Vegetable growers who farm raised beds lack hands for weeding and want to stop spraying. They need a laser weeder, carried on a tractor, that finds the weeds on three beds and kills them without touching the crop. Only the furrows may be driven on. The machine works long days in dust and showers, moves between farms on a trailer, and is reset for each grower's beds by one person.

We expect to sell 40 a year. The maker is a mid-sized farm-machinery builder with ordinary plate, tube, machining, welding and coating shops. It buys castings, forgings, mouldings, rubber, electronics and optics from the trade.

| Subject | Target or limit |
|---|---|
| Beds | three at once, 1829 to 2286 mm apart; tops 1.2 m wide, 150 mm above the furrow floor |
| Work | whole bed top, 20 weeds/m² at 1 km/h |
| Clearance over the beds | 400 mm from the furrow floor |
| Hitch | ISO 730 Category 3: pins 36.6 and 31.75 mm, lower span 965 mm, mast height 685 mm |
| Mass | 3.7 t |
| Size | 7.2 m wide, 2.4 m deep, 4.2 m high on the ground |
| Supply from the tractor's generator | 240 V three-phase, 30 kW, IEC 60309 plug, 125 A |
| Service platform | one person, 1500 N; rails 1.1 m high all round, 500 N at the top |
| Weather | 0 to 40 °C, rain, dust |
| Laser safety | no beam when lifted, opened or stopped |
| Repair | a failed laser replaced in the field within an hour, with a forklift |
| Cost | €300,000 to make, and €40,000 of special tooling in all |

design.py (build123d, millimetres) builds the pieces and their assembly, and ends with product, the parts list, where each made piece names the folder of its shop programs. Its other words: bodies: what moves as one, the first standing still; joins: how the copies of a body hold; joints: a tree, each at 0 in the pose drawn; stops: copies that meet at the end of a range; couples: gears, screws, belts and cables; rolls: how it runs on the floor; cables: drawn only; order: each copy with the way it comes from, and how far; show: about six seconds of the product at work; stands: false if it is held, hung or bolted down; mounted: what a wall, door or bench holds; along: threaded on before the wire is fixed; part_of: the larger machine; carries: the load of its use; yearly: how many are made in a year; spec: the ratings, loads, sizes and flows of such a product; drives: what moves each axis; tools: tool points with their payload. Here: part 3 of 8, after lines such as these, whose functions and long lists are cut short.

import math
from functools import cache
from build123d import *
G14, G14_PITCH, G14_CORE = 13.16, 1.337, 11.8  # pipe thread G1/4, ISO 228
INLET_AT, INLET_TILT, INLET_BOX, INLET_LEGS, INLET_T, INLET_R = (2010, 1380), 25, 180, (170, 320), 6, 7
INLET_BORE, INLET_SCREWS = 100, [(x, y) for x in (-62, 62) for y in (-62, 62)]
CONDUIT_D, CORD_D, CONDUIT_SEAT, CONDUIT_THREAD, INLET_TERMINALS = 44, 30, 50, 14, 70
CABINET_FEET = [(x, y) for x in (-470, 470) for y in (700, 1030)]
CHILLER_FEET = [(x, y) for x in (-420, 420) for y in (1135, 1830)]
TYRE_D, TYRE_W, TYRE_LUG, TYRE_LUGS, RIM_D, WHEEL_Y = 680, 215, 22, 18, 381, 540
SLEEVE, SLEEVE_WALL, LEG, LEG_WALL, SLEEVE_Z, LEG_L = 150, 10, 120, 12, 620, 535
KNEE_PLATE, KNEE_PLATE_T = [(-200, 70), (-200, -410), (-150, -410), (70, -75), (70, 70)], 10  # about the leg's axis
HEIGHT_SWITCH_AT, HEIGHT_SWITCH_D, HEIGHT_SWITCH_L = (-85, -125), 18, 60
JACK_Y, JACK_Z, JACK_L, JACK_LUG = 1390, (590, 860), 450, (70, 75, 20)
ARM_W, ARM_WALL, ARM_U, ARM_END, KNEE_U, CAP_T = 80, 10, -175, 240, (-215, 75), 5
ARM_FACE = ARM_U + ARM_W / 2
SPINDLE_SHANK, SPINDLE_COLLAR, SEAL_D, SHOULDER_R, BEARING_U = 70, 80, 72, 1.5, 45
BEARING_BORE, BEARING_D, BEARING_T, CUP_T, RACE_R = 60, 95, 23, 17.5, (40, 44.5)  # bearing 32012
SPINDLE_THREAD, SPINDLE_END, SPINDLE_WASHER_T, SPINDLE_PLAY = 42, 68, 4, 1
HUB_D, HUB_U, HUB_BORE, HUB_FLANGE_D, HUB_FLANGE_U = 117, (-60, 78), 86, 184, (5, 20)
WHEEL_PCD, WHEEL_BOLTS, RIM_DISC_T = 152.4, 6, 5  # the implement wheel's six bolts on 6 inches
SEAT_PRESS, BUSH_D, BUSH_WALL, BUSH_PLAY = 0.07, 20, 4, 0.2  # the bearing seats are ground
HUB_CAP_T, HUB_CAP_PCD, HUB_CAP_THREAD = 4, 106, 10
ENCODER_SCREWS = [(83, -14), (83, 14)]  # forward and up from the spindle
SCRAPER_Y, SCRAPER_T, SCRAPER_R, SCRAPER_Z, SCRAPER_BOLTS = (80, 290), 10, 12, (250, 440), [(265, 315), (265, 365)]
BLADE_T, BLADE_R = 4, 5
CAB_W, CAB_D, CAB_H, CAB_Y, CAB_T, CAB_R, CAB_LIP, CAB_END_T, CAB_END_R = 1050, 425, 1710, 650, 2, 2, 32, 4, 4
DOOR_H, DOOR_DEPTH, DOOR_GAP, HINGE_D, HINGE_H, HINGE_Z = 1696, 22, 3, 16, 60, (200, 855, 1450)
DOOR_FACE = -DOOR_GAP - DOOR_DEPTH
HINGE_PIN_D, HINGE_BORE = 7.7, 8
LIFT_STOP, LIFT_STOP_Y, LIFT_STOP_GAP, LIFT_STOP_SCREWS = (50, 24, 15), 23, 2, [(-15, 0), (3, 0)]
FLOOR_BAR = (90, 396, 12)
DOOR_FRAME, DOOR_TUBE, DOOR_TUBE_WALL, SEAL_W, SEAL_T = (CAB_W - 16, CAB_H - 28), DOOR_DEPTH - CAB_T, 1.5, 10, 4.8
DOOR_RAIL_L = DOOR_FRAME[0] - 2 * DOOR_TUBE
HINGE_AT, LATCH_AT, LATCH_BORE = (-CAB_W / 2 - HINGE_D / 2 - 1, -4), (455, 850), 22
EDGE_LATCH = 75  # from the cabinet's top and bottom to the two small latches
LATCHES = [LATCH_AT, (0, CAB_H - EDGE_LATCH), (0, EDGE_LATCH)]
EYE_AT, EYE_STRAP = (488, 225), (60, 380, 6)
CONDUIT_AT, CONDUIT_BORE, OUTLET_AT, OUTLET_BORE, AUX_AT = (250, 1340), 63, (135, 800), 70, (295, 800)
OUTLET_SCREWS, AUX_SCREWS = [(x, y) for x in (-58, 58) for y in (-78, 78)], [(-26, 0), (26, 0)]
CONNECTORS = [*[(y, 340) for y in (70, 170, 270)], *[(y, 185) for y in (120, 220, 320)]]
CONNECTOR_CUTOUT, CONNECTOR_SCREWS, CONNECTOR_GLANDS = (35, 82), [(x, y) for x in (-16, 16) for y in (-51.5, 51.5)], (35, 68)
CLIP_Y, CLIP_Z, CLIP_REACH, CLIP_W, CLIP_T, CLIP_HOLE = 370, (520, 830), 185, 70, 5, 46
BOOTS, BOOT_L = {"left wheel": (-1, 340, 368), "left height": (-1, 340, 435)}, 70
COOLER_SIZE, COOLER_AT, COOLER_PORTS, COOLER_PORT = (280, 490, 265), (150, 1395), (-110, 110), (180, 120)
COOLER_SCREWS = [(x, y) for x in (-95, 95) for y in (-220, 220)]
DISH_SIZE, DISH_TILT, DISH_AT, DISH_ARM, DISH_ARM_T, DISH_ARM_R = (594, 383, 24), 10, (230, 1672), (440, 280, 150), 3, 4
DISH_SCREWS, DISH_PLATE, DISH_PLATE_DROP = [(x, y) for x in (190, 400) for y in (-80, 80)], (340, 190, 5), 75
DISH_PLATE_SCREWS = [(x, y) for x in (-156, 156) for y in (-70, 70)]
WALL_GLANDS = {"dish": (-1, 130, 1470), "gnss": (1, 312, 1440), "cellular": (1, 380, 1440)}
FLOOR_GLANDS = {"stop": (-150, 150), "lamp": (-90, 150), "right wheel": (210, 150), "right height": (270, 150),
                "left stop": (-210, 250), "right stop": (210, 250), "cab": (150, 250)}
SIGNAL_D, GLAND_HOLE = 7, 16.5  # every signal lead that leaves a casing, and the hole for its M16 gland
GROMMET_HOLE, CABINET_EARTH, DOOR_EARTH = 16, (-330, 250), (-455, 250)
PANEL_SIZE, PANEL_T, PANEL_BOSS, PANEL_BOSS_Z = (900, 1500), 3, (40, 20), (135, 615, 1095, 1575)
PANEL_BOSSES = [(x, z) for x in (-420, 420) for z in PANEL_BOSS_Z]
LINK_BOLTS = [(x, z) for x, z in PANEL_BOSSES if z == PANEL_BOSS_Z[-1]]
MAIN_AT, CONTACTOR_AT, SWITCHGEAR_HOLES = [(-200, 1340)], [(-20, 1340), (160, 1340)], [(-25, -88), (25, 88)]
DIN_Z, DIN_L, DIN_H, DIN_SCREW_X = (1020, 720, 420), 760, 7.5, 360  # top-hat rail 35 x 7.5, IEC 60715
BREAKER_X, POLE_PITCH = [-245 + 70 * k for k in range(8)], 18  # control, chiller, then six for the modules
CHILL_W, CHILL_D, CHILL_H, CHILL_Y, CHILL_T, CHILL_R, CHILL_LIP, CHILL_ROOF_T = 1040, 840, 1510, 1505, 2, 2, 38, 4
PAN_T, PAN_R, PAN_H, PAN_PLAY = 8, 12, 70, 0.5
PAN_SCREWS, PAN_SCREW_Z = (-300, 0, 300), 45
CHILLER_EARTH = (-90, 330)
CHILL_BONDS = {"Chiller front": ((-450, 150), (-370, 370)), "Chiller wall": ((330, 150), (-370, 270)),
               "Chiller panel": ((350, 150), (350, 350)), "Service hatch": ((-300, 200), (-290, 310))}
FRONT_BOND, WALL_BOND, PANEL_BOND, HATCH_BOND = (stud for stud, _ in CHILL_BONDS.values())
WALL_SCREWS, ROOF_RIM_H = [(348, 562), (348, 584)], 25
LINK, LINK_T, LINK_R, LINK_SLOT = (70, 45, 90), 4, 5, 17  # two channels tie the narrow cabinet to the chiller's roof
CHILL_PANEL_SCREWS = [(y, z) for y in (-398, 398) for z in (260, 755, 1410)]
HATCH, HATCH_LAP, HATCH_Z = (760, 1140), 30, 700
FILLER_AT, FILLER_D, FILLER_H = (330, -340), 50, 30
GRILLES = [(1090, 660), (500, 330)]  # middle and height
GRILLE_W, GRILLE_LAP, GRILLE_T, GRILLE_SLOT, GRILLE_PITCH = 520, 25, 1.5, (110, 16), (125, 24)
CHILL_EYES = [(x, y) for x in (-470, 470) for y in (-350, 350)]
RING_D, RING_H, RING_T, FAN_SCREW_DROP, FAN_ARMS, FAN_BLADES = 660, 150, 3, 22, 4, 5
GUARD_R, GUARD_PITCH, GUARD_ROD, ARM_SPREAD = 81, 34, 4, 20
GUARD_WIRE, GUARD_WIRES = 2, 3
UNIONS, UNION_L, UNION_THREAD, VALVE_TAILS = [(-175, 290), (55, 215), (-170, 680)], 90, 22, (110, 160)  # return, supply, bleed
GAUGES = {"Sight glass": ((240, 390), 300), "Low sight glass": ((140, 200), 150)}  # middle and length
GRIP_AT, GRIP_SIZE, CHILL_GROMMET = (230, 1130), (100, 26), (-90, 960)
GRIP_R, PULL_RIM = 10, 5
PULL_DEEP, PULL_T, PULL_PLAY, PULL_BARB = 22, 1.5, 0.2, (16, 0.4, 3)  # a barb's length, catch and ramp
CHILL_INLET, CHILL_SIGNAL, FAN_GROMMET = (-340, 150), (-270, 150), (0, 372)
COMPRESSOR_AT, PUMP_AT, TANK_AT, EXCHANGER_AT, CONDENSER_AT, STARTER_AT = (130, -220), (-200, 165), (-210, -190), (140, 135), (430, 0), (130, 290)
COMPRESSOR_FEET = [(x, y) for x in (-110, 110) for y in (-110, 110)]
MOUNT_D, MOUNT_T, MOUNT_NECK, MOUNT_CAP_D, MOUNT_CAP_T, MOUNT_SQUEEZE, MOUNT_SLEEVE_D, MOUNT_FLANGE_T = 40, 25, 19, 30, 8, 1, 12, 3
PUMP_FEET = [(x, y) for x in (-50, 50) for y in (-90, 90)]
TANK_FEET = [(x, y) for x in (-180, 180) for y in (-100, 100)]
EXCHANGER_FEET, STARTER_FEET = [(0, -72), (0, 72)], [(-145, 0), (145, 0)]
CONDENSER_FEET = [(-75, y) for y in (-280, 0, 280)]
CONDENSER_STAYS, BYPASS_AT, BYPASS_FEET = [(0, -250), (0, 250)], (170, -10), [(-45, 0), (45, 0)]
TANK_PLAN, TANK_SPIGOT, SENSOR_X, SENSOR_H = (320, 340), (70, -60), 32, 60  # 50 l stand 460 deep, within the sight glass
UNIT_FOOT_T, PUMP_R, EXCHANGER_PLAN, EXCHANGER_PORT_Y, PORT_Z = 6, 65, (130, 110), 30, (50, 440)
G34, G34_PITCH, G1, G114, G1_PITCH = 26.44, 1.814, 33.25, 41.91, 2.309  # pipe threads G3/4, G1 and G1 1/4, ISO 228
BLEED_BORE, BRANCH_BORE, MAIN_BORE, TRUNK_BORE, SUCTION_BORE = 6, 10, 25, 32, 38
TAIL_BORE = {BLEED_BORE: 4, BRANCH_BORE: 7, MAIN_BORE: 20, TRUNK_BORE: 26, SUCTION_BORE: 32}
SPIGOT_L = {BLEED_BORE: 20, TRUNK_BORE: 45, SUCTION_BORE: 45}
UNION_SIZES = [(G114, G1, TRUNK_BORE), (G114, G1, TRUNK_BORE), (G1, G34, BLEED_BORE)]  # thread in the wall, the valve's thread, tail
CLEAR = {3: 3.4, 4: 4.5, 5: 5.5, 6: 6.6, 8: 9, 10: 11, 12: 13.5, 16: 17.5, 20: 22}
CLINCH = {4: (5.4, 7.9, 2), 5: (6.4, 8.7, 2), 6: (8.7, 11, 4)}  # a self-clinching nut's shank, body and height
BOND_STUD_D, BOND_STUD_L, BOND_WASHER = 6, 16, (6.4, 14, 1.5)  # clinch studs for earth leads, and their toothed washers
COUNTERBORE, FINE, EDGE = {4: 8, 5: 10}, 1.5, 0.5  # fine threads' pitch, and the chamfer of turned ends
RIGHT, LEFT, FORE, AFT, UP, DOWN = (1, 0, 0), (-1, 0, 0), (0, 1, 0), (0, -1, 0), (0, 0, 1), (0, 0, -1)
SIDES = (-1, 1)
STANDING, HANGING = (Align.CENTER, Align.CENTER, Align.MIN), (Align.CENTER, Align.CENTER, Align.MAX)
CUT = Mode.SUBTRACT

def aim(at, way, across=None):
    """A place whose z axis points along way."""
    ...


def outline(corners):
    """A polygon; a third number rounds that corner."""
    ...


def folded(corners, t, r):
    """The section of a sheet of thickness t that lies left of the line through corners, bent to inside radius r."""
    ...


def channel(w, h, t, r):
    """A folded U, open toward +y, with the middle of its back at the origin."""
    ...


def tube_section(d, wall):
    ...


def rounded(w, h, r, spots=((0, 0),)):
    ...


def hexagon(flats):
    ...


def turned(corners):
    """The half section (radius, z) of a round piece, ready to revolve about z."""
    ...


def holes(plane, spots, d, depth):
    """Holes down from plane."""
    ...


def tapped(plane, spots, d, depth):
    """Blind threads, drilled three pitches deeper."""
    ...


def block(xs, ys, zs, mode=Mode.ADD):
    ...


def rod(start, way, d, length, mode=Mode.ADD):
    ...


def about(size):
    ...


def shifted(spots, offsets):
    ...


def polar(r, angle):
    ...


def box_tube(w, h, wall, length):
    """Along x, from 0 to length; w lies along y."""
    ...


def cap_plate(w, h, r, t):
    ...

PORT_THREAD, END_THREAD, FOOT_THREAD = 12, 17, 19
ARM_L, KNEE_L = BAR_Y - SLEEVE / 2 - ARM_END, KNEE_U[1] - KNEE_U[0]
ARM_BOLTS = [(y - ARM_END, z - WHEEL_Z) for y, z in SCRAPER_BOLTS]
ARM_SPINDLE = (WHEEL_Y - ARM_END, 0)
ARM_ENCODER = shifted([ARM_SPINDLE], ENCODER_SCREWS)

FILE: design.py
@cache
def make_knee_plate():
    """One above and one below carry the arm's flanges round the knee. The lower holds the height switch, whose lead passes the upper."""
    with BuildPart() as plate:
        extrude(outline([(*corner, 15) for corner in KNEE_PLATE]), KNEE_PLATE_T / 2, both=True)
        holes(Plane.XY.offset(KNEE_PLATE_T / 2), [HEIGHT_SWITCH_AT], HEIGHT_SWITCH_D, KNEE_PLATE_T)
    return plate.part


@cache
def make_wheel_arm():
    face = Plane.XZ.offset(ARM_W / 2)
    with BuildPart() as arm:
        add(box_tube(ARM_W, SLEEVE, ARM_WALL, ARM_L))
        holes(face, [ARM_SPINDLE], SPINDLE_SHANK + SPINDLE_PLAY, ARM_W)
        holes(face, ARM_BOLTS, BUSH_D + BUSH_PLAY, ARM_W)
        holes(face, ARM_ENCODER, 5, ARM_WALL)
    return arm.part


@cache
def make_arm_bush():
    """Keeps the scraper's bolts from crushing the arm."""
    with BuildPart() as bush:
        extrude(tube_section(BUSH_D, BUSH_WALL), -ARM_W)
    return bush.part


@cache
def make_arm_cap():
    return cap_plate(ARM_W - 6, SLEEVE - 6, 2 * ARM_WALL - 3, CAP_T)


@cache
def make_jack_lug():
    """A fork for the height screw, open to the rear."""
    w, length, t = JACK_LUG
    with BuildPart() as lug:
        with BuildSketch():
            add(outline([(-w / 2, 0), (-w / 2, -length, 10), (w / 2, -length, 10), (w / 2, 0)]))
            with Locations((0, -length)):
                SlotOverall(2 * (length - 30), CLEAR[20], rotation=90, mode=CUT)
        extrude(amount=t)
    return lug.part


def spindle_corners():
    shank, collar, seal, seat, thread = (d / 2 for d in (SPINDLE_SHANK, SPINDLE_COLLAR, SEAL_D, BEARING_BORE, SPINDLE_THREAD))
    root, step = ARM_FACE - ARM_W - 8, BEARING_U - 2
    return [(0, root), (shank - 1, root), (shank, root + 1), (shank, ARM_FACE), (collar, ARM_FACE), (collar, ARM_FACE + 12),
            (seal, ARM_FACE + 30), (seal, -BEARING_U - 1), (seal - 0.6, -BEARING_U), (seat, -BEARING_U, SHOULDER_R), (seat, step - 1),
            (seat - 1, step), (thread, step), (thread, SPINDLE_END - 1.5), (thread - 1.5, SPINDLE_END), (0, SPINDLE_END)]


@cache
def make_spindle():
    with BuildPart() as spindle:
        revolve(turned(spindle_corners()))
    return spindle.part


def hub_outside():
    r, flange, (inner, outer) = HUB_D / 2, HUB_FLANGE_D / 2, HUB_U
    return [(r - 1, inner), (r, inner + 1), (r, HUB_FLANGE_U[0]), (flange, HUB_FLANGE_U[0]), (flange, HUB_FLANGE_U[1]),
            (r, HUB_FLANGE_U[1]), (r, outer - 1), (r - 1, outer)]


def hub_inside(stock=0):
    """stock: what the lathe leaves on the bearing seats for grinding."""
    seat, bore, shoulder, (inner, outer) = (BEARING_D - SEAT_PRESS) / 2, HUB_BORE / 2, BEARING_U - BEARING_T, HUB_U
    return [(seat + 1, outer), (seat - stock, outer - 1 - stock), (seat - stock, shoulder), (bore, shoulder), (bore, -shoulder),
            (seat - stock, -shoulder), (seat - stock, inner + 1 + stock), (seat + 1, inner)]


WHEEL_STUDS = [polar(WHEEL_PCD / 2, 360 * k / WHEEL_BOLTS) for k in range(WHEEL_BOLTS)]
HUB_CAP_SCREWS = [polar(HUB_CAP_PCD / 2, angle) for angle in range(0, 360, 120)]


@cache
def make_hub():
    with BuildPart() as hub:
        revolve(turned(hub_outside() + hub_inside()))
        holes(Plane.XY.offset(HUB_FLANGE_U[1]), WHEEL_STUDS, 12, HUB_FLANGE_U[1] - HUB_FLANGE_U[0])
        tapped(Plane.XY.offset(HUB_U[1]), HUB_CAP_SCREWS, 5, HUB_CAP_THREAD)
    return hub.part


@cache
def make_scraper_frame():
    """About the wheel's centre plane, with y = 0 at its rear face."""
    (rear, front), (low, high), w = SCRAPER_Y, SCRAPER_Z, -2 * ARM_FACE
    length, crown = front - rear, high - 40
    cheek = [(0, low), (70, low, 10), (100, low + 35, 10), (length, low + 35, 25), (length, high, 45), (70, high, 15), (35, crown, 10), (0, crown)]
    with BuildPart() as frame:
        extrude(Plane.XY.offset(low) * channel(w, length, SCRAPER_T, SCRAPER_R), high - low)
        extrude(Plane.YZ * outline(cheek), w, both=True, mode=Mode.INTERSECT)
        extrude(Plane.XZ * outline([(-85, low), (85, low), (65, low + 50, 12), (-65, low + 50, 12)]), -SCRAPER_T, mode=CUT)
        holes(Plane.YZ.offset(w / 2), [(y - rear, z) for y, z in SCRAPER_BOLTS], 10, w)
    return frame.part


@cache
def make_scraper_blade():
    high, edge = SCRAPER_Z[1], WHEEL_Y - TYRE_D / 2 - SCRAPER_Y[0] - 2
    with BuildPart() as blade:
        section = folded([(edge, high - 4), (62, high - 4), (62, high - 42), (SCRAPER_T + SCRAPER_R, high - 42)], BLADE_T, BLADE_R)
        extrude(Plane.YZ * section, -ARM_FACE - SCRAPER_T, both=True)
    return blade.part

def tyre_lug(side):
    """One bar of the chevron tread."""
    r, half = TYRE_D / 2, TYRE_W / 2
    root, edge = r - TYRE_LUG - 34, half - 12
    with BuildPart() as lug:
        bar = [(-50, -4 * side), (-26, -4 * side), (50, edge * side), (22, edge * side)]
        extrude(Plane.YZ.offset(root) * outline(bar[::side]), r - root, dir=RIGHT)
        Cylinder(r, TYRE_W, rotation=(0, 0, 180), mode=Mode.INTERSECT)
    return lug.part


@cache
def make_tyre():
    half, bead, crown = TYRE_W / 2, RIM_D / 2, TYRE_D / 2 - TYRE_LUG
    bars = [tyre_lug(side) for side in SIDES]
    with BuildPart() as tyre:
        revolve(turned([(bead, -88), (bead + 18, -88), (bead + 50, -half, 50), (crown, -half, 10), (crown, half, 10),
                        (bead + 50, half, 50), (bead + 18, 88), (bead, 88)]))
        for k, bar in enumerate(bars):
            with PolarLocations(0, TYRE_LUGS, start_angle=(1 - k) * 180 / TYRE_LUGS):
                add(bar)
    return tyre.part


@cache
def make_rim():
    bead, (a, b) = RIM_D / 2, (HUB_FLANGE_U[1], HUB_FLANGE_U[1] + RIM_DISC_T)
    with BuildPart() as rim:
        revolve(turned([(HUB_D / 2 + 0.2, a), (bead - 4, a), (bead - 4, -93), (bead + 17, -93), (bead + 17, -88), (bead, -88), (bead, 88),
                        (bead + 17, 88), (bead + 17, 93), (bead - 4, 93), (bead - 4, b), (HUB_D / 2 + 0.2, b)]))
        holes(Plane.XY.offset(b), WHEEL_STUDS, CLEAR[12], RIM_DISC_T)
    return rim.part


@cache
def make_bearing_cone():
    """Inner ring with its rollers; the back face is z = BEARING_T, and its bore's edge clears the spindle's fillet."""
    bore, back = BEARING_BORE / 2, SEAL_D / 2 + 1
    with BuildPart() as cone:
        revolve(turned([(bore, 2), (RACE_R[0], 2), (RACE_R[1], CUP_T), (back, BEARING_T - 2), (back, BEARING_T), (bore + SHOULDER_R, BEARING_T),
                        (bore, BEARING_T - SHOULDER_R)]))
    return cone.part


@cache
def make_bearing_cup():
    small, large = (r + 0.05 for r in RACE_R)
    with BuildPart() as cup:
        revolve(turned([(small, 0), (BEARING_D / 2, 0), (BEARING_D / 2, CUP_T), (large, CUP_T), (small, 2)]))
    return cup.part


@cache
def make_ring(bore, d, t):
    with BuildPart() as ring:
        extrude(tube_section(d, (d - bore) / 2), t)
    return ring.part


@cache
def make_hub_cap():
    """Small enough for the rim to pass over it."""
    with BuildPart() as cap:
        Cylinder(HUB_D / 2, HUB_CAP_T, align=STANDING)
        holes(Plane.XY.offset(HUB_CAP_T), HUB_CAP_SCREWS, CLEAR[5], HUB_CAP_T)
    return cap.part


@cache
def make_encoder_head():
    """Stands on the arm's face and reaches over the hub's magnetic ring."""
    x = ENCODER_SCREWS[0][0]
    with BuildPart() as head:
        block((x - 15, x + 12), (-22, 22), (0, 6))
        block((x - 15, x + 12), (-7, 7), (0, HUB_U[0] + 12 - ARM_FACE))
        holes(Plane.XY.offset(6), ENCODER_SCREWS, CLEAR[5], 6)
    return head.part


# ---------------------------------------------------------------- Power cabinet

def wall_place(x, y, z):
    """On the side wall at x: z points out and y up."""
    side = math.copysign(1, x)
    return aim((x, y, z), (side, 0, 0), (0, side, 0))


def cabinet_wall(side, y, z):
    return wall_place(side * CAB_W / 2, y, z)


def chiller_wall(y, z):
    return wall_place(-CHILL_W / 2, y, z)


DISH_PLATE_PLACE = cabinet_wall(-1, DISH_AT[0], DISH_AT[1] - DISH_PLATE_DROP)
LIFT_STOP_PLACE = cabinet_wall(-1, LIFT_STOP_Y, HINGE_Z[-1] + HINGE_H / 2 + LIFT_STOP_GAP + LIFT_STOP[1] / 2)


@cache
def make_cabinet_shell():
    x, lip = CAB_W / 2, CAB_W / 2 - CAB_LIP
    section = folded([(lip, 0), (x, 0), (x, CAB_D), (-x, CAB_D), (-x, 0), (-lip, 0)], CAB_T, CAB_R)
    outlet, aux, cooler = cabinet_wall(-1, *OUTLET_AT), cabinet_wall(-1, *AUX_AT), cabinet_wall(1, *COOLER_AT)
    with BuildPart() as shell:
        extrude(Plane.XY.offset(CAB_END_T) * section, CAB_H - 2 * CAB_END_T)
        holes(cabinet_wall(-1, *CONDUIT_AT), [(0, 0)], CONDUIT_BORE + 0.5, CAB_T)
        holes(outlet, [(0, 0)], OUTLET_BORE, CAB_T)
        holes(outlet, OUTLET_SCREWS, CLINCH[5][0], CAB_T)
        holes(aux, [(0, 0)], 26, CAB_T)
        holes(aux, AUX_SCREWS, CLINCH[4][0], CAB_T)
        for spot in CONNECTORS:
            extrude(cabinet_wall(-1, *spot) * rounded(*CONNECTOR_CUTOUT, 2), -CAB_T, mode=CUT)
            holes(cabinet_wall(-1, *spot), CONNECTOR_SCREWS, CLINCH[4][0], CAB_T)
        extrude(cooler * rounded(*COOLER_PORT, 10, [(0, v) for v in COOLER_PORTS]), -CAB_T, mode=CUT)
        holes(cooler, COOLER_SCREWS, CLEAR[6], CAB_T)
        holes(DISH_PLATE_PLACE, DISH_PLATE_SCREWS, CLINCH[5][0], CAB_T)
        holes(LIFT_STOP_PLACE, LIFT_STOP_SCREWS, CLINCH[5][0], CAB_T)
        holes(Plane.XZ.offset(CAB_T - CAB_D), LINK_BOLTS, CLEAR[8], CAB_T)
        for spot in (WALL_GLANDS | BOOTS).values():
            holes(cabinet_wall(*spot), [(0, 0)], GLAND_HOLE, CAB_T)
    return shell.part


def cabinet_end():
    """Floor or roof: a plate with one lip, which frames the doorway. The reliefs, drawn open, are welded shut."""
    lip, relief = CAB_W / 2 - CAB_LIP - 0.5, CAB_END_T + CAB_END_R + 3
    with BuildPart() as end:
        extrude(rounded(CAB_W, CAB_D, CAB_T + CAB_R, [(0, CAB_D / 2)]), CAB_END_T)
        extrude(rounded(2 * (lip + CAB_END_T), 2 * relief, 1.5), CAB_END_T, mode=CUT)
        section = folded([(0, CAB_LIP + CAB_END_T), (0, 0), (relief + 1, 0)], CAB_END_T, CAB_END_R)
        extrude(Plane.YZ * section, lip, both=True)
    return end.part


@cache
def make_cabinet_floor():
    top = Plane.XY.offset(CAB_END_T)
    with BuildPart() as floor:
        add(cabinet_end())
        holes(top, shifted(CABINET_FEET, [(0, -CAB_Y)]), CLEAR[10], CAB_END_T)
        holes(top, FLOOR_GLANDS.values(), 16, CAB_END_T)
        holes(top, [CABINET_EARTH], CLINCH[6][0], CAB_END_T)
    return floor.part


FLOOR_BAR_X = CAB_W / 2 - CAB_T - FLOOR_BAR[0] / 2
FLOOR_BAR_Y = sum(y for _, y in CABINET_FEET) / len(CABINET_FEET) - CAB_Y


@cache
def make_floor_bar():
    """Welded to the floor and to a side wall, it leads the deck bolts' pull into the wall: 3 kN and 60 MPa at 1 g."""
    w, length, t = FLOOR_BAR
    with BuildPart() as bar:
        extrude(rounded(w, length, 5), t)
        holes(Plane.XY.offset(t), [(x - FLOOR_BAR_X, y - CAB_Y - FLOOR_BAR_Y) for x, y in CABINET_FEET if x > 0], 10, t)
    return bar.part


@cache
def make_lift_stop():
    """Screwed on over the top hinge once the door hangs, so that no jolt lifts it off."""
    w, h, t = LIFT_STOP
    with BuildPart() as stop:
        extrude(rounded(w, h, 2), t)
        holes(Plane.XY.offset(t), LIFT_STOP_SCREWS, CLEAR[5], t)
    return stop.part


@cache
def make_conduit_clip():
    """The conduit is laid into its fork, and held by a tie through the two slots."""
    tip = -CLIP_REACH - CLIP_W / 2
    with BuildPart() as clip:
        with BuildSketch():
            add(outline([(0, -CLIP_W / 2), (0, CLIP_W / 2), (tip, CLIP_W / 2, 5), (tip, -CLIP_W / 2, 5)]))
            with Locations((tip, 0)):
                SlotCenterToCenter(CLIP_W, CLIP_HOLE, mode=CUT)
            add(rounded(12, 6, 2, [(CLIP_HOLE - CLIP_REACH, s * CLIP_HOLE / 2) for s in SIDES]), mode=CUT)
        extrude(amount=CLIP_T)
    return clip.part


@cache
def make_cabinet_roof():
    with BuildPart() as roof:
        add(cabinet_end())
        holes(Plane.XY.offset(CAB_END_T), [(s * EYE_AT[0], EYE_AT[1]) for s in SIDES], CLEAR[16], CAB_END_T)
    return roof.part


@cache
def make_eye_strap():
    w, length, t = EYE_STRAP
    with BuildPart() as strap:
        extrude(rounded(w, length, 8), t)
        holes(Plane.XY.offset(t), [(0, 0)], CLEAR[16], t)
    return strap.part


def pan(w, length, h, t, r):
    """A sheet with four flanges up, its corners notched."""
    with BuildPart() as part:
        extrude(Plane.XZ * channel(w, h, t, r), length / 2 - t - r, both=True)
        extrude(Plane.YZ * channel(length, h, t, r), w / 2 - t - r, both=True)
    return part.part


@cache
def make_door():
    """Face down, with its top toward -y."""
    with BuildPart() as door:
        add(pan(CAB_W, DOOR_H, DOOR_DEPTH, CAB_T, CAB_R))
        holes(Plane.XY.offset(CAB_T), [(x, CAB_H / 2 - z) for x, z in LATCHES], LATCH_BORE + 0.4, CAB_T)
    return door.part


@cache
def make_door_stile():
    return box_tube(DOOR_TUBE, DOOR_TUBE, DOOR_TUBE_WALL, DOOR_FRAME[1])


@cache
def make_door_rail():
    return box_tube(DOOR_TUBE, DOOR_TUBE, DOOR_TUBE_WALL, DOOR_RAIL_L)


@cache
def make_door_seal():
    """At its free thickness; the shut door squeezes it by a third."""
    with BuildPart() as seal:
        with BuildSketch():
            RectangleRounded(*[size - DOOR_TUBE + SEAL_W for size in DOOR_FRAME], SEAL_W + 2)
            RectangleRounded(*[size - DOOR_TUBE - SEAL_W for size in DOOR_FRAME], 2, mode=CUT)
        extrude(amount=SEAL_T)
    return seal.part


HINGE_REACH = -CAB_W / 2 - HINGE_AT[0]


@cache
def make_hinge_pin_half():
    """The halves are welded on in pairs, lined up on one rod in a jig; pin and bore are masked for coating."""
    with BuildPart() as half:
        Cylinder(HINGE_D / 2, HINGE_H / 2, align=HANGING)
        extrude(outline([(0, 0), (HINGE_REACH, 10), (HINGE_REACH, 48), (HINGE_REACH - 3, 48), (0, 20)]), -HINGE_H / 2)
        Cylinder(HINGE_PIN_D / 2, 22, align=STANDING)
    return half.part


@cache
def make_hinge_eye_half():
    with BuildPart() as half:
        Cylinder(HINGE_D / 2, HINGE_H / 2, align=STANDING)
        extrude(outline([(0, 0), (0, -12), (HINGE_REACH, -16), (HINGE_REACH, 0)]), HINGE_H / 2)
        Cylinder(HINGE_BORE / 2, 24, align=STANDING, mode=CUT)
    return half.part


CAM_T, CAM_REACH, CAM_W, CAM_SQUARE = 4, 35, 22, 8
KEEPER_T, KEEPER_TIP, KEEPER_END, KEEPER_EDGE, KEEPER_RAMP = 3, 18, 64, 0.8, 15
CAM_DEPTHS = [lip + KEEPER_T - DOOR_FACE for lip in (CAB_T, CAB_END_T, CAB_END_T)]
KEEPER_FOOT, KEEPER_TOP = EDGE_LATCH - CAB_END_T - CAB_END_R, -CAM_W / 2
# About its latch's axis, with y downward
KEEPERS = {"Side keeper": [(KEEPER_TIP, KEEPER_TOP), (KEEPER_END, KEEPER_TOP), (KEEPER_END, 39), (KEEPER_TIP, 39)],
           "Top keeper": [(KEEPER_TIP, KEEPER_TOP), (40, KEEPER_TOP), (40, -KEEPER_FOOT), (80, -KEEPER_FOOT), (80, 28), (KEEPER_TIP, 28)],
           "Bottom keeper": [(KEEPER_TIP, KEEPER_TOP), (KEEPER_END, KEEPER_TOP), (KEEPER_END, KEEPER_FOOT), (KEEPER_TIP, KEEPER_FOOT)]}


def latch_body(depth, flange, h):
    with BuildPart() as housing:
        revolve(turned([(6.05, 2 - depth), (LATCH_BORE / 2, 2 - depth), (LATCH_BORE / 2, 0), (flange / 2, 0), (flange / 2 - 3, h), (6.05, h)]))
    return housing.part


def latch_spindle(depth, h):
    """From over the housing's face to the square for the cam."""
    with BuildPart() as spindle:
        rod((0, 0, h + 0.1), DOWN, 12, h + 0.1 + depth)
        block(about(CAM_SQUARE), about(CAM_SQUARE), (0.2 - depth - CAM_T, -depth))
        rod((0, 0, -depth - CAM_T), UP, 6, 16, CUT)
    return spindle.part


@cache
def make_latch_housing():
    return latch_body(CAM_DEPTHS[0], 50, 14)


@cache
def make_latch_handle():
    with BuildPart() as handle:
        add(latch_spindle(CAM_DEPTHS[0], 14))
        rod((0, 0, 14.1), UP, 36, 32)
        extrude(Plane.XY.offset(32) * outline([(-14, 0), (-9, -135, 8), (9, -135, 8), (14, 0)]), 14)
    return handle.part


@cache
def make_edge_latch_housing():
    return latch_body(CAM_DEPTHS[1], 29, 4)


@cache
def make_edge_latch_insert():
    with BuildPart() as insert:
        add(latch_spindle(CAM_DEPTHS[1], 4))
        rod((0, 0, 4.1), UP, 18, 3)
        block(about(18), about(2), (5, 8), CUT)  # slot for a screwdriver
    return insert.part


@cache
def make_latch_cam():
    with BuildPart() as cam:
        extrude(rounded(CAM_REACH + CAM_W / 2, CAM_W, 8, [(CAM_REACH / 2 - CAM_W / 4, 0)]), -CAM_T)
        block(about(CAM_SQUARE + 0.2), about(CAM_SQUARE + 0.2), (-CAM_T, 0), CUT)
    return cam.part


def keeper_blank(name):
    with BuildPart() as blank:
        extrude(outline([(*corner, 3) for corner in KEEPERS[name]]), KEEPER_T)
    return blank.part


def keeper(name):
    """The cam rides up its ramp and draws the door on to the seal."""
    run = (KEEPER_T - KEEPER_EDGE) / math.tan(math.radians(KEEPER_RAMP))
    ramp = outline([(KEEPER_TIP, KEEPER_EDGE), (KEEPER_TIP + run, KEEPER_T), (KEEPER_TIP, KEEPER_T)])
    with BuildPart() as plate:
        add(keeper_blank(name))
        extrude(Plane.XZ * ramp, EDGE_LATCH, both=True, mode=CUT)
    return plate.part


@cache
def make_side_keeper():
    return keeper("Side keeper")


@cache
def make_top_keeper():
    return keeper("Top keeper")


@cache
def make_bottom_keeper():
    return keeper("Bottom keeper")


PANEL_FIXINGS = shifted(MAIN_AT + CONTACTOR_AT, SWITCHGEAR_HOLES), [(s * DIN_SCREW_X, z) for s in SIDES for z in DIN_Z]


@cache
def make_panel_boss():
    d, h = PANEL_BOSS
    with BuildPart() as boss:
        revolve(turned([(4, 0), (d / 2, 0), (d / 2, h - EDGE), (d / 2 - EDGE, h), (4, h)]))
    return boss.part


@cache
def make_mounting_panel():
    """Drawn in the cabinet's x and z."""
    with BuildPart() as panel:
        extrude(rounded(*PANEL_SIZE, 10, [(0, CAB_H / 2)]), -PANEL_T)
        holes(Plane.XY, PANEL_BOSSES, CLEAR[8], PANEL_T)
        for spots in PANEL_FIXINGS:
            holes(Plane.XY, spots, CLINCH[5][0], PANEL_T)
    return panel.part


SWITCHGEAR_H, DEVICE_H, DEVICE_WIRE = 160, 100, 45  # heights, and how far from the panel the terminals lie


def switchgear(w, depth):
    with BuildPart() as gear:
        Box(w, 196, 4, align=STANDING)
        Box(w, SWITCHGEAR_H, depth - 25, align=STANDING)
        Box(w, 90, depth, align=STANDING)
        Box(16, 30, depth + 14, align=STANDING)
        holes(Plane.XY.offset(4), SWITCHGEAR_HOLES, CLEAR[5], 4)
    return gear.part


@cache
def make_main_breaker():
    return switchgear(105, 100)


@cache
def make_contactor():
    return switchgear(120, 150)


@cache
def make_din_rail():
    half = [(13.5, 0), (13.5, DIN_H - 1), (17.5, DIN_H - 1), (17.5, DIN_H), (12.5, DIN_H), (12.5, 1)]
    with BuildPart() as rail:
        extrude(Plane.YZ * outline(half + [(-u, v) for u, v in half[::-1]]), DIN_L / 2, both=True)
        holes(Plane.XY.offset(1), [(s * DIN_SCREW_X, 0) for s in SIDES], CLEAR[5], 1)
    return rail.part


@cache
def make_rail_device(w, depth):
    """A case whose sprung foot clips round the top-hat rail."""
    with BuildPart() as device:
        block(about(w), about(DEVICE_H), (3, depth - 15))
        block(about(w), about(45), (depth - 15, depth))
        block(about(w), about(35), (DIN_H - 1, DIN_H), CUT)
        block(about(w), about(29), (3, DIN_H), CUT)
    return device.part


BUSBAR_PINS, BUSBAR_Z = [k * POLE_PITCH for k in (-1, 0, 1)], 27


@cache
def make_breaker():
    with BuildPart() as breaker:
        add(make_rail_device(3 * POLE_PITCH, 80))
        with Locations(*[(x, DEVICE_H / 2, BUSBAR_Z) for x in BUSBAR_PINS]):
            Box(4, 24, 2, mode=CUT)
    return breaker.part


@cache
def make_busbar():
    """Its pins are clamped in the breakers' terminals."""
    with BuildPart() as comb:
        block((BREAKER_X[1] - 25, BREAKER_X[-1] + 25), (0, 14), (BUSBAR_Z - 7, BUSBAR_Z + 7))
        with Locations(*[(x + u, 0, BUSBAR_Z) for x in BREAKER_X[1:] for u in BUSBAR_PINS]):
            Box(4, 22, 2)
    return comb.part


CONNECTOR_DROP = 70


@cache
def make_connector():
    """Bulkhead base, insert and hood with two glands below."""
    with BuildPart() as connector:
        extrude(rounded(44, 114, 5), 5)
        extrude(rounded(43, 93.5, 6), 86)
        chamfer(connector.faces().sort_by(Axis.Z)[-1].edges(), 5)
        block(about(56), about(60), (14, 30))  # locking levers
        block(about(CONNECTOR_CUTOUT[0] - 2), about(CONNECTOR_CUTOUT[1] - 4), (-20, 0))
        for z in CONNECTOR_GLANDS:
            rod((0, -46, z), AFT, 25, CONNECTOR_DROP - 46)
        holes(Plane.XY.offset(5), CONNECTOR_SCREWS, CLEAR[4], 5)
    return connector.part


OUTLET_LEAN, OUTLET_PLUG_L = 18, 205
OUTLET_MOUTH = aim((0, -62, 84), (0, *polar(1, 180 - OUTLET_LEAN)), RIGHT)


@cache
def make_outlet():
    with BuildPart() as outlet:
        extrude(Plane.YZ * outline([(90, 8), (90, 60, 40), (20, 140, 30), (-70, 140), (-70, 8)]), 51, both=True)
        extrude(OUTLET_MOUTH * rounded(130, 150, 1), 80, mode=CUT)
        extrude(rounded(140, 184, 14), 8)
        rod((0, 0, 0), DOWN, OUTLET_BORE - 2, 35)
        holes(Plane.XY.offset(8), OUTLET_SCREWS, CLEAR[5], 8)
    return outlet.part


@cache
def make_outlet_plug():
    with BuildPart() as plug:
        revolve(turned([(0, 0), (42, 0), (42, 85), (27, 165), (27, 175), (22, 175), (20, OUTLET_PLUG_L), (0, OUTLET_PLUG_L)]))
    return plug.part


AUX_DROP, AUX_OUT = 85, 62


@cache
def make_signal_plug():
    with BuildPart() as plug:
        extrude(rounded(66, 66, 10), 5)
        rod((0, 0, -15), UP, 24, 15)
        rod((0, 0, 5), UP, 36, AUX_OUT + 14)
        rod((0, 0, AUX_OUT), AFT, 26, AUX_DROP)
        holes(Plane.XY.offset(5), AUX_SCREWS, CLEAR[4], 5)
    return plug.part


@cache
def make_inlet_flange():
    with BuildPart() as flange:
        extrude(rounded(INLET_BOX - 6, INLET_BOX - 6, 10), 30)
        rod((0, 0, 0), DOWN, INLET_BORE - 4, INLET_TERMINALS)
        holes(Plane.XY.offset(30), INLET_SCREWS, CLEAR[6], 30)
    return flange.part


@cache
def make_inlet_shroud():
    with BuildPart() as shroud:
        revolve(turned([(0, 0), (64, 0), (64, 20), (56, 26), (56, 95), (50, 95), (50, 10), (0, 10)]))
        with PolarLocations(26, 4):
            Cylinder(6, 80, align=STANDING)  # pins
    return shroud.part


COOLER_GRILLE = (200, 290)


@cache
def make_cooler():
    w, h, depth = COOLER_SIZE
    with BuildPart() as cooler:
        Box(w, h, depth, align=STANDING)
        fillet(cooler.edges().filter_by(Axis.Y).group_by(Axis.Z)[-1], 14)
        extrude(rounded(*COOLER_PORT, 10, [(0, v) for v in COOLER_PORTS]), 60, mode=CUT)
        holes(Plane.XY.offset(14), COOLER_SCREWS, 6, 14)
    return cooler.part


@cache
def make_cooler_filter():
    w, h = COOLER_GRILLE
    with BuildPart() as grille:
        Box(w, h, 5, align=STANDING)
        extrude(Plane.XY.offset(2) * rounded(w - 20, 10, 2, [(0, v) for v in range(-126, 127, 18)]), 3, mode=CUT)
    return grille.part


@cache
def make_dish_plate():
    w, h, t = DISH_PLATE
    with BuildPart() as plate:
        extrude(rounded(w, h, 10), t)
        holes(Plane.XY.offset(t), DISH_PLATE_SCREWS, CLEAR[5], t)
    return plate.part


@cache
def make_dish_arm():
    """x runs down the slope; the cheeks' root edge is plumb."""
    length, w, h = DISH_ARM
    slope, start = math.tan(math.radians(DISH_TILT)), 2
    with BuildPart() as arm:
        extrude(Plane.YZ * folded([(w / 2, -h), (w / 2, 0), (-w / 2, 0), (-w / 2, -h)], DISH_ARM_T, DISH_ARM_R), length)
        cheek = outline([(start, 0), (start, -start / slope), (h * slope, -h), (length, -25), (length, 0)])
        extrude(Plane.XZ * cheek, w, both=True, mode=Mode.INTERSECT)
        holes(Plane.XY, DISH_SCREWS, CLEAR[6], DISH_ARM_T)
    return arm.part


@cache
def make_dish():
    length, w, t = DISH_SIZE
    with BuildPart() as dish:
        extrude(rounded(length, w, 8, [(15 + length / 2, 0)]), t)
        chamfer(dish.faces().sort_by(Axis.Z)[0].edges(), 6)
        holes(Plane.XY.offset(14), DISH_SCREWS, 6, 14)
    return dish.part


ANTENNA_STUD = 28


@cache
def make_antenna(d, h):
    r = d / 2
    with BuildPart() as antenna:
        revolve(turned([(0, -ANTENNA_STUD), (8, -ANTENNA_STUD), (8, 0), (24, 0), (r, 10), (r, h / 2), (0.85 * r, h, 20), (0, h)]))
    return antenna.part


# ---------------------------------------------------------------- Chiller

CHILL_WALL_H, CHILL_RIGHT = CHILL_H - CHILL_ROOF_T, CHILL_W / 2 - CHILL_T
CHILL_FEET = shifted(CHILLER_FEET, [(0, -CHILL_Y)])
CHILL_UNIT_FEET = [spot for at, feet in [(PUMP_AT, PUMP_FEET), (TANK_AT, TANK_FEET), (EXCHANGER_AT, EXCHANGER_FEET), (STARTER_AT, STARTER_FEET),
                                         (CONDENSER_AT, CONDENSER_FEET), (BYPASS_AT, BYPASS_FEET)] for spot in shifted([at], feet)]
MOUNTS, BASE_EARTHS = shifted([COMPRESSOR_AT], COMPRESSOR_FEET), [CHILLER_EARTH, *[screw for _, screw in CHILL_BONDS.values()]]
SIGHT_PORT_IN = 25  # from a gauge's screw to its tail
SIGHT_SCREWS, SIGHT_PORTS = ([(y, z + s * (length / 2 - inset)) for (y, z), length in GAUGES.values() for s in SIDES] for inset in (0, SIGHT_PORT_IN))
HATCH_SCREWS = [(s * (HATCH[0] + HATCH_LAP) / 2, k * (HATCH[1] + HATCH_LAP) / 6) for s in SIDES for k in (-3, -1, 1, 3)]
HATCH_PLACE = aim((0, CHILL_D / 2, HATCH_Z), FORE, LEFT)
ROOF_STAYS = shifted([CONDENSER_AT], CONDENSER_STAYS)
FAN_ANGLES = range(0, 360, 360 // FAN_ARMS)
FAN_SCREWS = [aim((*polar(RING_D / 2, a), -FAN_SCREW_DROP), (*polar(1, a), 0), UP) for a in FAN_ANGLES]


def grille_screws(h):
    return [(u * (GRILLE_W + GRILLE_LAP) / 2, v * (h + GRILLE_LAP) / 2) for u in SIDES for v in SIDES]


@cache
def make_chiller_base():
    length = CHILL_D - 2 * (CHILL_T + PAN_PLAY)
    with BuildPart() as base:
        add(pan(CHILL_W - 10, length, PAN_H, PAN_T, PAN_R))
        holes(Plane.XY.offset(PAN_T), CHILL_FEET, CLEAR[10], PAN_T)
        holes(Plane.XY.offset(PAN_T), CHILL_UNIT_FEET + MOUNTS, 8, PAN_T)
        holes(Plane.XY.offset(PAN_T), BASE_EARTHS, 6, PAN_T)
        holes(Plane.XZ.offset(length / 2), [(x, PAN_SCREW_Z) for x in PAN_SCREWS], 5, length)
    return base.part


@cache
def make_chiller_end():
    y, lip = CHILL_D / 2, CHILL_D / 2 - CHILL_LIP
    with BuildPart() as end:
        extrude(folded([(CHILL_RIGHT, lip), (CHILL_RIGHT, y), (-CHILL_RIGHT, y), (-CHILL_RIGHT, lip)], CHILL_T, CHILL_R), CHILL_WALL_H)
        holes(Plane.XZ.offset(CHILL_T - y), [(u, PAN_SCREW_Z) for u in PAN_SCREWS], CLEAR[5], CHILL_T)
        holes(Plane.YZ.offset(CHILL_RIGHT), [spot for spot in CHILL_PANEL_SCREWS if spot[0] > 0], CLINCH[5][0], CHILL_W)
    return end.part


@cache
def make_chiller_front():
    """Through its opening the hoses are fitted, and pump, starters and tank are reached."""
    with BuildPart() as front:
        add(make_chiller_end())
        extrude(HATCH_PLACE * rounded(*HATCH, 25), -CHILL_T, mode=CUT)
        holes(HATCH_PLACE, HATCH_SCREWS, CLINCH[5][0], CHILL_T)
        holes(Plane.XZ.offset(CHILL_T - CHILL_D / 2), [FRONT_BOND], BOND_STUD_D, CHILL_T)
    return front.part


@cache
def make_service_hatch():
    with BuildPart() as hatch:
        extrude(rounded(*[size + 2 * HATCH_LAP for size in HATCH], 10), CHILL_T)
        holes(Plane.XY.offset(CHILL_T), HATCH_SCREWS, CLEAR[5], CHILL_T)
        holes(Plane.XY.offset(CHILL_T), [(-HATCH_BOND[0], HATCH_BOND[1] - HATCH_Z)], BOND_STUD_D, CHILL_T)
    return hatch.part


@cache
def make_chiller_wall():
    """The side with the pipes, about its inner face."""
    with BuildPart() as wall:
        block((-CHILL_T, 0), about(CHILL_D - 8), (0, CHILL_WALL_H))
        holes(Plane.YZ, CHILL_PANEL_SCREWS, CLEAR[5], CHILL_T)
        for spot, (thread, *_) in zip(UNIONS, UNION_SIZES):
            holes(Plane.YZ, [spot], math.ceil(thread + 0.5), CHILL_T)
        holes(Plane.YZ, [WALL_BOND], BOND_STUD_D, CHILL_T)
        holes(Plane.YZ, [CHILL_INLET], 25.5, CHILL_T)
        holes(Plane.YZ, [CHILL_GROMMET], GROMMET_HOLE, CHILL_T)
        holes(Plane.YZ, [CHILL_SIGNAL], GLAND_HOLE, CHILL_T)
        holes(Plane.YZ, SIGHT_SCREWS + WALL_SCREWS, CLINCH[5][0], CHILL_T)
        holes(Plane.YZ, SIGHT_PORTS, CLEAR[8], CHILL_T)
        extrude(Plane.YZ * rounded(*GRIP_SIZE, GRIP_R, [GRIP_AT]), -CHILL_T, mode=CUT)
    return wall.part


@cache
def make_pocket_pull():
    """Snapped into the wall's grip slot, it keeps hands out of the fan's room."""
    def plan(by):
        return rounded(*[size + 2 * by for size in GRIP_SIZE], GRIP_R + by)

    (length, catch, ramp), edge = PULL_BARB, GRIP_SIZE[1] / 2
    barb = outline([(edge - PULL_PLAY, -CHILL_T), (edge - PULL_PLAY, -CHILL_T - ramp), (edge + catch, -CHILL_T)])
    with BuildPart() as pull:
        extrude(plan(PULL_RIM), PULL_T)
        extrude(plan(-PULL_PLAY), -PULL_DEEP)
        extrude(Plane.XY.offset(PULL_T) * plan(-PULL_PLAY - PULL_T), -PULL_DEEP, mode=CUT)
        for turn in (0, 180):
            extrude(Rot(0, 0, turn) * (Plane.YZ * barb), length / 2, both=True)
    return pull.part


@cache
def make_chiller_roof():
    top = Plane.XY.offset(CHILL_ROOF_T)
    with BuildPart() as roof:
        extrude(rounded(CHILL_W, CHILL_D, CHILL_T + CHILL_R), CHILL_ROOF_T)
        holes(top, [(0, 0)], RING_D - 10, CHILL_ROOF_T)
        holes(top, CHILL_EYES, CLEAR[10], CHILL_ROOF_T)
        holes(top, [FAN_GROMMET], GROMMET_HOLE, CHILL_ROOF_T)
        holes(top, [FILLER_AT], FILLER_D + 0.5, CHILL_ROOF_T)
        holes(top, ROOF_STAYS, CLEAR[8], CHILL_ROOF_T)
    return roof.part


@cache
def make_roof_rim():
    """Open at the back, where the rain runs off."""
    with BuildPart() as rim:
        extrude(channel(CHILL_W, CHILL_D - 2 * CHILL_R - CHILL_T, CHILL_T, CHILL_R), ROOF_RIM_H, dir=UP)
    return rim.part


@cache
def make_casing_link():
    """Its back lies on the cabinet; the slot takes up the pads' unequal sag."""
    w, depth, h = LINK
    with BuildPart() as link:
        extrude(channel(w, depth, LINK_T, LINK_R), h, dir=UP)
        with BuildSketch(Plane.XZ):
            with Locations((0, LINK_BOLTS[0][1] - CHILL_H)):
                SlotOverall(LINK_SLOT, CLEAR[8], rotation=90)
        extrude(amount=-LINK_T, mode=CUT)
    return link.part


@cache
def make_chiller_panel():
    """The condenser's side, drawn in the chiller's y and z."""
    with BuildPart() as panel:
        block(about(CHILL_D - 8), (0, CHILL_WALL_H), (-CHILL_T, 0))
        for z, h in GRILLES:
            extrude(rounded(GRILLE_W, h, 10, [(0, z)]), -CHILL_T, mode=CUT)
            holes(Plane.XY, shifted([(0, z)], grille_screws(h)), CLINCH[5][0], CHILL_T)
        holes(Plane.XY, CHILL_PANEL_SCREWS, CLEAR[5], CHILL_T)
        holes(Plane.XY, [PANEL_BOND], BOND_STUD_D, CHILL_T)
    return panel.part


def grille(h):
    with BuildPart() as plate:
        extrude(rounded(GRILLE_W + 2 * GRILLE_LAP, h + 2 * GRILLE_LAP, 8), GRILLE_T)
        with GridLocations(*GRILLE_PITCH, GRILLE_W // GRILLE_PITCH[0], h // GRILLE_PITCH[1]):
            Box(*GRILLE_SLOT, GRILLE_T, align=STANDING, mode=CUT)
        holes(Plane.XY.offset(GRILLE_T), grille_screws(h), CLEAR[5], GRILLE_T)
    return plate.part


@cache
def make_upper_grille():
    return grille(GRILLES[0][1])


@cache
def make_lower_grille():
    return grille(GRILLES[1][1])

@cache
def make_fan_ring():
    with BuildPart() as ring:
        extrude(tube_section(RING_D, RING_T), -RING_H)
        for place in FAN_SCREWS:
            holes(place, [(0, 0)], CLEAR[6], RING_T + 1)
    return ring.part


FAN_MOTOR_D, FAN_TAB_T = 150, 4


@cache
def make_fan_motor():
    """The stator hangs in its wire guard, about the middle of the ring's rim."""
    r, step, level = RING_D / 2, GUARD_PITCH / (GUARD_WIRES + 1), Plane.XY.offset(2 + GUARD_ROD)
    with BuildPart() as motor:
        revolve(turned([(10.05, -30), (FAN_MOTOR_D / 2, -30), (FAN_MOTOR_D / 2, 32, 8), (0, 32), (0, 20), (10.05, 20)]))
        with PolarLocations(0, FAN_ARMS):
            for y in about(ARM_SPREAD):
                block((70, r + FAN_TAB_T), (y - 3, y + 3), (5, 12))
            block((r, r + FAN_TAB_T), about(ARM_SPREAD + 6), (-FAN_SCREW_DROP - 14, 12))
        for k in range(int((r - GUARD_R) / step) + 1):
            wire = GUARD_WIRE if k % (GUARD_WIRES + 1) else GUARD_ROD
            extrude(level * tube_section(2 * (GUARD_R + k * step) + wire, wire), -wire)
        for place in FAN_SCREWS:
            holes(place * Pos(0, 0, FAN_TAB_T), [(0, 0)], CLEAR[6], FAN_TAB_T)
    return motor.part


@cache
def make_fan_rotor():
    with BuildPart() as blade:
        extrude(Rot(24, 0, 0) * outline([(50, -38), (290, -90, 40), (312, 0, 100), (290, 90, 40), (50, 38)]), 3)
    with BuildPart() as rotor:
        revolve(turned([(0, -125), (FAN_MOTOR_D / 2, -125, 10), (FAN_MOTOR_D / 2, -30.1), (10, -30.1), (10, 19.9), (0, 19.9)]))
        with Locations((0, 0, -78)), PolarLocations(0, FAN_BLADES):
            add(blade.part)
    return rotor.part


def foot_plate(feet, hole=CLEAR[8], margin=15):
    """The base of a bought unit, with its bolt holes."""
    xs, ys = zip(*feet)
    with BuildPart() as foot:
        block((min(xs) - margin, max(xs) + margin), (min(ys) - margin, max(ys) + margin), (0, UNIT_FOOT_T))
        holes(Plane.XY.offset(UNIT_FOOT_T), feet, hole, UNIT_FOOT_T)
    return foot.part


COMPRESSOR_H, PUMP_H, TANK_H, EXCHANGER_H, STARTER_H, CONDENSER_H = 520, 540, 640, 500, 420, 1460
BYPASS_H, STAY_THREAD, FLOW_L, FLOW_HEAD = 180, 14, 140, (60, 70)
STAY_L = CHILL_WALL_H - PAN_T - CONDENSER_H
TANK_LEFT, TANK_FRONT, EXCHANGER_LEFT = TANK_AT[0] - TANK_PLAN[0] / 2, TANK_AT[1] + TANK_PLAN[1] / 2, EXCHANGER_AT[0] - EXCHANGER_PLAN[0] / 2
# The units' spigots, from the top of the chiller's base: root, way and size
TANK_PORTS = {"return": ((TANK_LEFT, UNIONS[0][0], UNIONS[0][1] - PAN_T), LEFT, TRUNK_BORE),
              "outlet": ((PUMP_AT[0], TANK_FRONT, PORT_Z[0]), FORE, SUCTION_BORE),
              "filler": ((*shifted([TANK_AT], [TANK_SPIGOT])[0], TANK_H), UP, TRUNK_BORE),
              "bleed": ((TANK_AT[0], CHILL_GROMMET[0], TANK_H), UP, BLEED_BORE),
              **{("gauge", k): ((TANK_LEFT, TANK_FRONT - 80, z - PAN_T), LEFT, BLEED_BORE) for k, (_, z) in enumerate(SIGHT_PORTS[:2])},
              **{("low gauge", k): ((TANK_LEFT + 40, TANK_FRONT, z - PAN_T), FORE, BLEED_BORE) for k, (_, z) in enumerate(SIGHT_PORTS[2:])}}
PUMP_PORTS = {"suction": ((PUMP_AT[0], PUMP_AT[1] - PUMP_R + 5, PORT_Z[0]), AFT, SUCTION_BORE),
              "delivery": ((PUMP_AT[0] + PUMP_R - 5, PUMP_AT[1], PORT_Z[0]), RIGHT, TRUNK_BORE)}
EXCHANGER_PORTS = {"warm": ((EXCHANGER_LEFT, EXCHANGER_AT[1] + EXCHANGER_PORT_Y, PORT_Z[0]), LEFT, TRUNK_BORE),
                   "cold": ((EXCHANGER_LEFT, EXCHANGER_AT[1] - EXCHANGER_PORT_Y, PORT_Z[1]), LEFT, TRUNK_BORE),
                   "vent": ((EXCHANGER_AT[0] - SENSOR_X, EXCHANGER_AT[1], EXCHANGER_H), UP, BLEED_BORE)}


def spigots(ports, at=(0, 0)):
    """Hose spigots on a unit; at is the unit's own place."""
    for root, way, size in ports:
        start = Vector(*root) - Vector(*at)
        rod(start, way, size, SPIGOT_L[size])
        rod(start + Vector(way) * 5, way, TAIL_BORE[size], SPIGOT_L[size], CUT)


@cache
def make_compressor():
    with BuildPart() as compressor:
        add(foot_plate(COMPRESSOR_FEET, MOUNT_NECK, MOUNT_D / 2))
        revolve(turned([(0, 0), (115, 0), (115, 400), (119, 400), (119, COMPRESSOR_H, 70), (0, COMPRESSOR_H)]))
        block((-45, 45), (100, 150), (250, 350))  # terminal box
        holes(Plane.XY.offset(COMPRESSOR_H), [(SENSOR_X, 0)], G14, PORT_THREAD)
    return compressor.part


@cache
def make_pump():
    with BuildPart() as pump:
        add(foot_plate(PUMP_FEET))
        revolve(turned([(0, 0), (PUMP_R, 0), (PUMP_R, 90), (52, 90), (52, 270), (78, 290), (78, PUMP_H, 20), (0, PUMP_H)]))
        spigots(PUMP_PORTS.values(), PUMP_AT)
    return pump.part


@cache
def make_tank():
    with BuildPart() as tank:
        add(foot_plate(TANK_FEET))
        extrude(rounded(*TANK_PLAN, 30), TANK_H)
        spigots(TANK_PORTS.values(), TANK_AT)
    return tank.part


@cache
def make_plate_exchanger():
    with BuildPart() as exchanger:
        add(foot_plate(EXCHANGER_FEET))
        extrude(Plane.YZ * rounded(EXCHANGER_PLAN[1], EXCHANGER_H, 25, [(0, EXCHANGER_H / 2)]), EXCHANGER_PLAN[0] / 2, both=True)
        spigots(EXCHANGER_PORTS.values(), EXCHANGER_AT)
        holes(Plane.XY.offset(EXCHANGER_H), [(SENSOR_X, 0)], G14, PORT_THREAD)
    return exchanger.part


@cache
def make_chiller_controller():
    with BuildPart() as starter:
        add(foot_plate(STARTER_FEET))
        extrude(rounded(260, 130, 8), STARTER_H)
    return starter.part


@cache
def make_condenser():
    with BuildPart() as condenser:
        add(foot_plate(CONDENSER_FEET))
        block((-60, 50), about(610), (0, UNIT_FOOT_T))
        block((-50, 50), about(610), (0, CONDENSER_H))
        collar, low = CHILL_RIGHT - CONDENSER_AT[0] - 1, GRILLES[1][0] - GRILLES[1][1] / 2 - 50  # leads the air from the grilles into the coil
        block((50, collar), about(610), (low, CONDENSER_H))
        block((50, collar), about(590), (low + 10, CONDENSER_H - 10), CUT)
        passages = rounded(560, 14, 2, [(0, z) for z in range(int(low) + 35, CONDENSER_H - 20, 40)])
        extrude(Plane.YZ * passages, 50, both=True, mode=CUT)
        holes(Plane.XY.offset(CONDENSER_H), CONDENSER_STAYS, 8, STAY_THREAD + 2)
    return condenser.part


@cache
def make_condenser_stay():
    with BuildPart() as stay:
        extrude(hexagon(17), STAY_L)
        Cylinder(4, STAY_THREAD, align=HANGING)
        holes(Plane.XY.offset(STAY_L), [(0, 0)], 8, STAY_THREAD)
    return stay.part


@cache
def make_bypass_valve():
    with BuildPart() as bypass:
        add(foot_plate(BYPASS_FEET))
        revolve(turned([(0, 0), (25, 0), (25, 135), (18, 135), (18, BYPASS_H, 6), (0, BYPASS_H)]))
    return bypass.part


VALVE_OUT, VALVE_TAIL_L, LEVER_X, UNION_NUT_T = 40, 65, 60, 8


@cache
def make_union(thread, socket, size):
    """Its thread passes the wall, and ends in a hose tail."""
    tail = UNION_THREAD + SPIGOT_L[size]
    with BuildPart() as union:
        revolve(turned([(0, -tail), (size / 2, -tail), (size / 2, -UNION_THREAD), (thread / 2, -UNION_THREAD), (thread / 2, 0), (22, 0),
                        (22, UNION_L), (0, UNION_L)]))
        extrude(hexagon(50), 20)
        extrude(Plane.XY.offset(48) * hexagon(55), 26)
        rod((0, 0, UNION_L), DOWN, TAIL_BORE[size], UNION_L + tail, CUT)
        rod((0, 0, UNION_L), DOWN, socket, 16, CUT)
    return union.part


@cache
def make_flow_switch():
    """Screwed on to the supply's union, over its tail, inside the casing."""
    thread = UNION_THREAD - CHILL_T - UNION_NUT_T + 0.5
    with BuildPart() as switch:
        rod((0, 0, 0), UP, 54, FLOW_L - SPIGOT_L[TRUNK_BORE])
        rod((0, 0, 0), UP, TRUNK_BORE, FLOW_L)
        block((0, FLOW_HEAD[0]), about(36), (FLOW_HEAD[1] - 20, FLOW_HEAD[1] + 20))
        for d, depth in [(G114, thread), (TRUNK_BORE + 0.4, thread + SPIGOT_L[TRUNK_BORE]), (TAIL_BORE[TRUNK_BORE], FLOW_L)]:
            rod((0, 0, 0), UP, d, depth, CUT)
    return switch.part
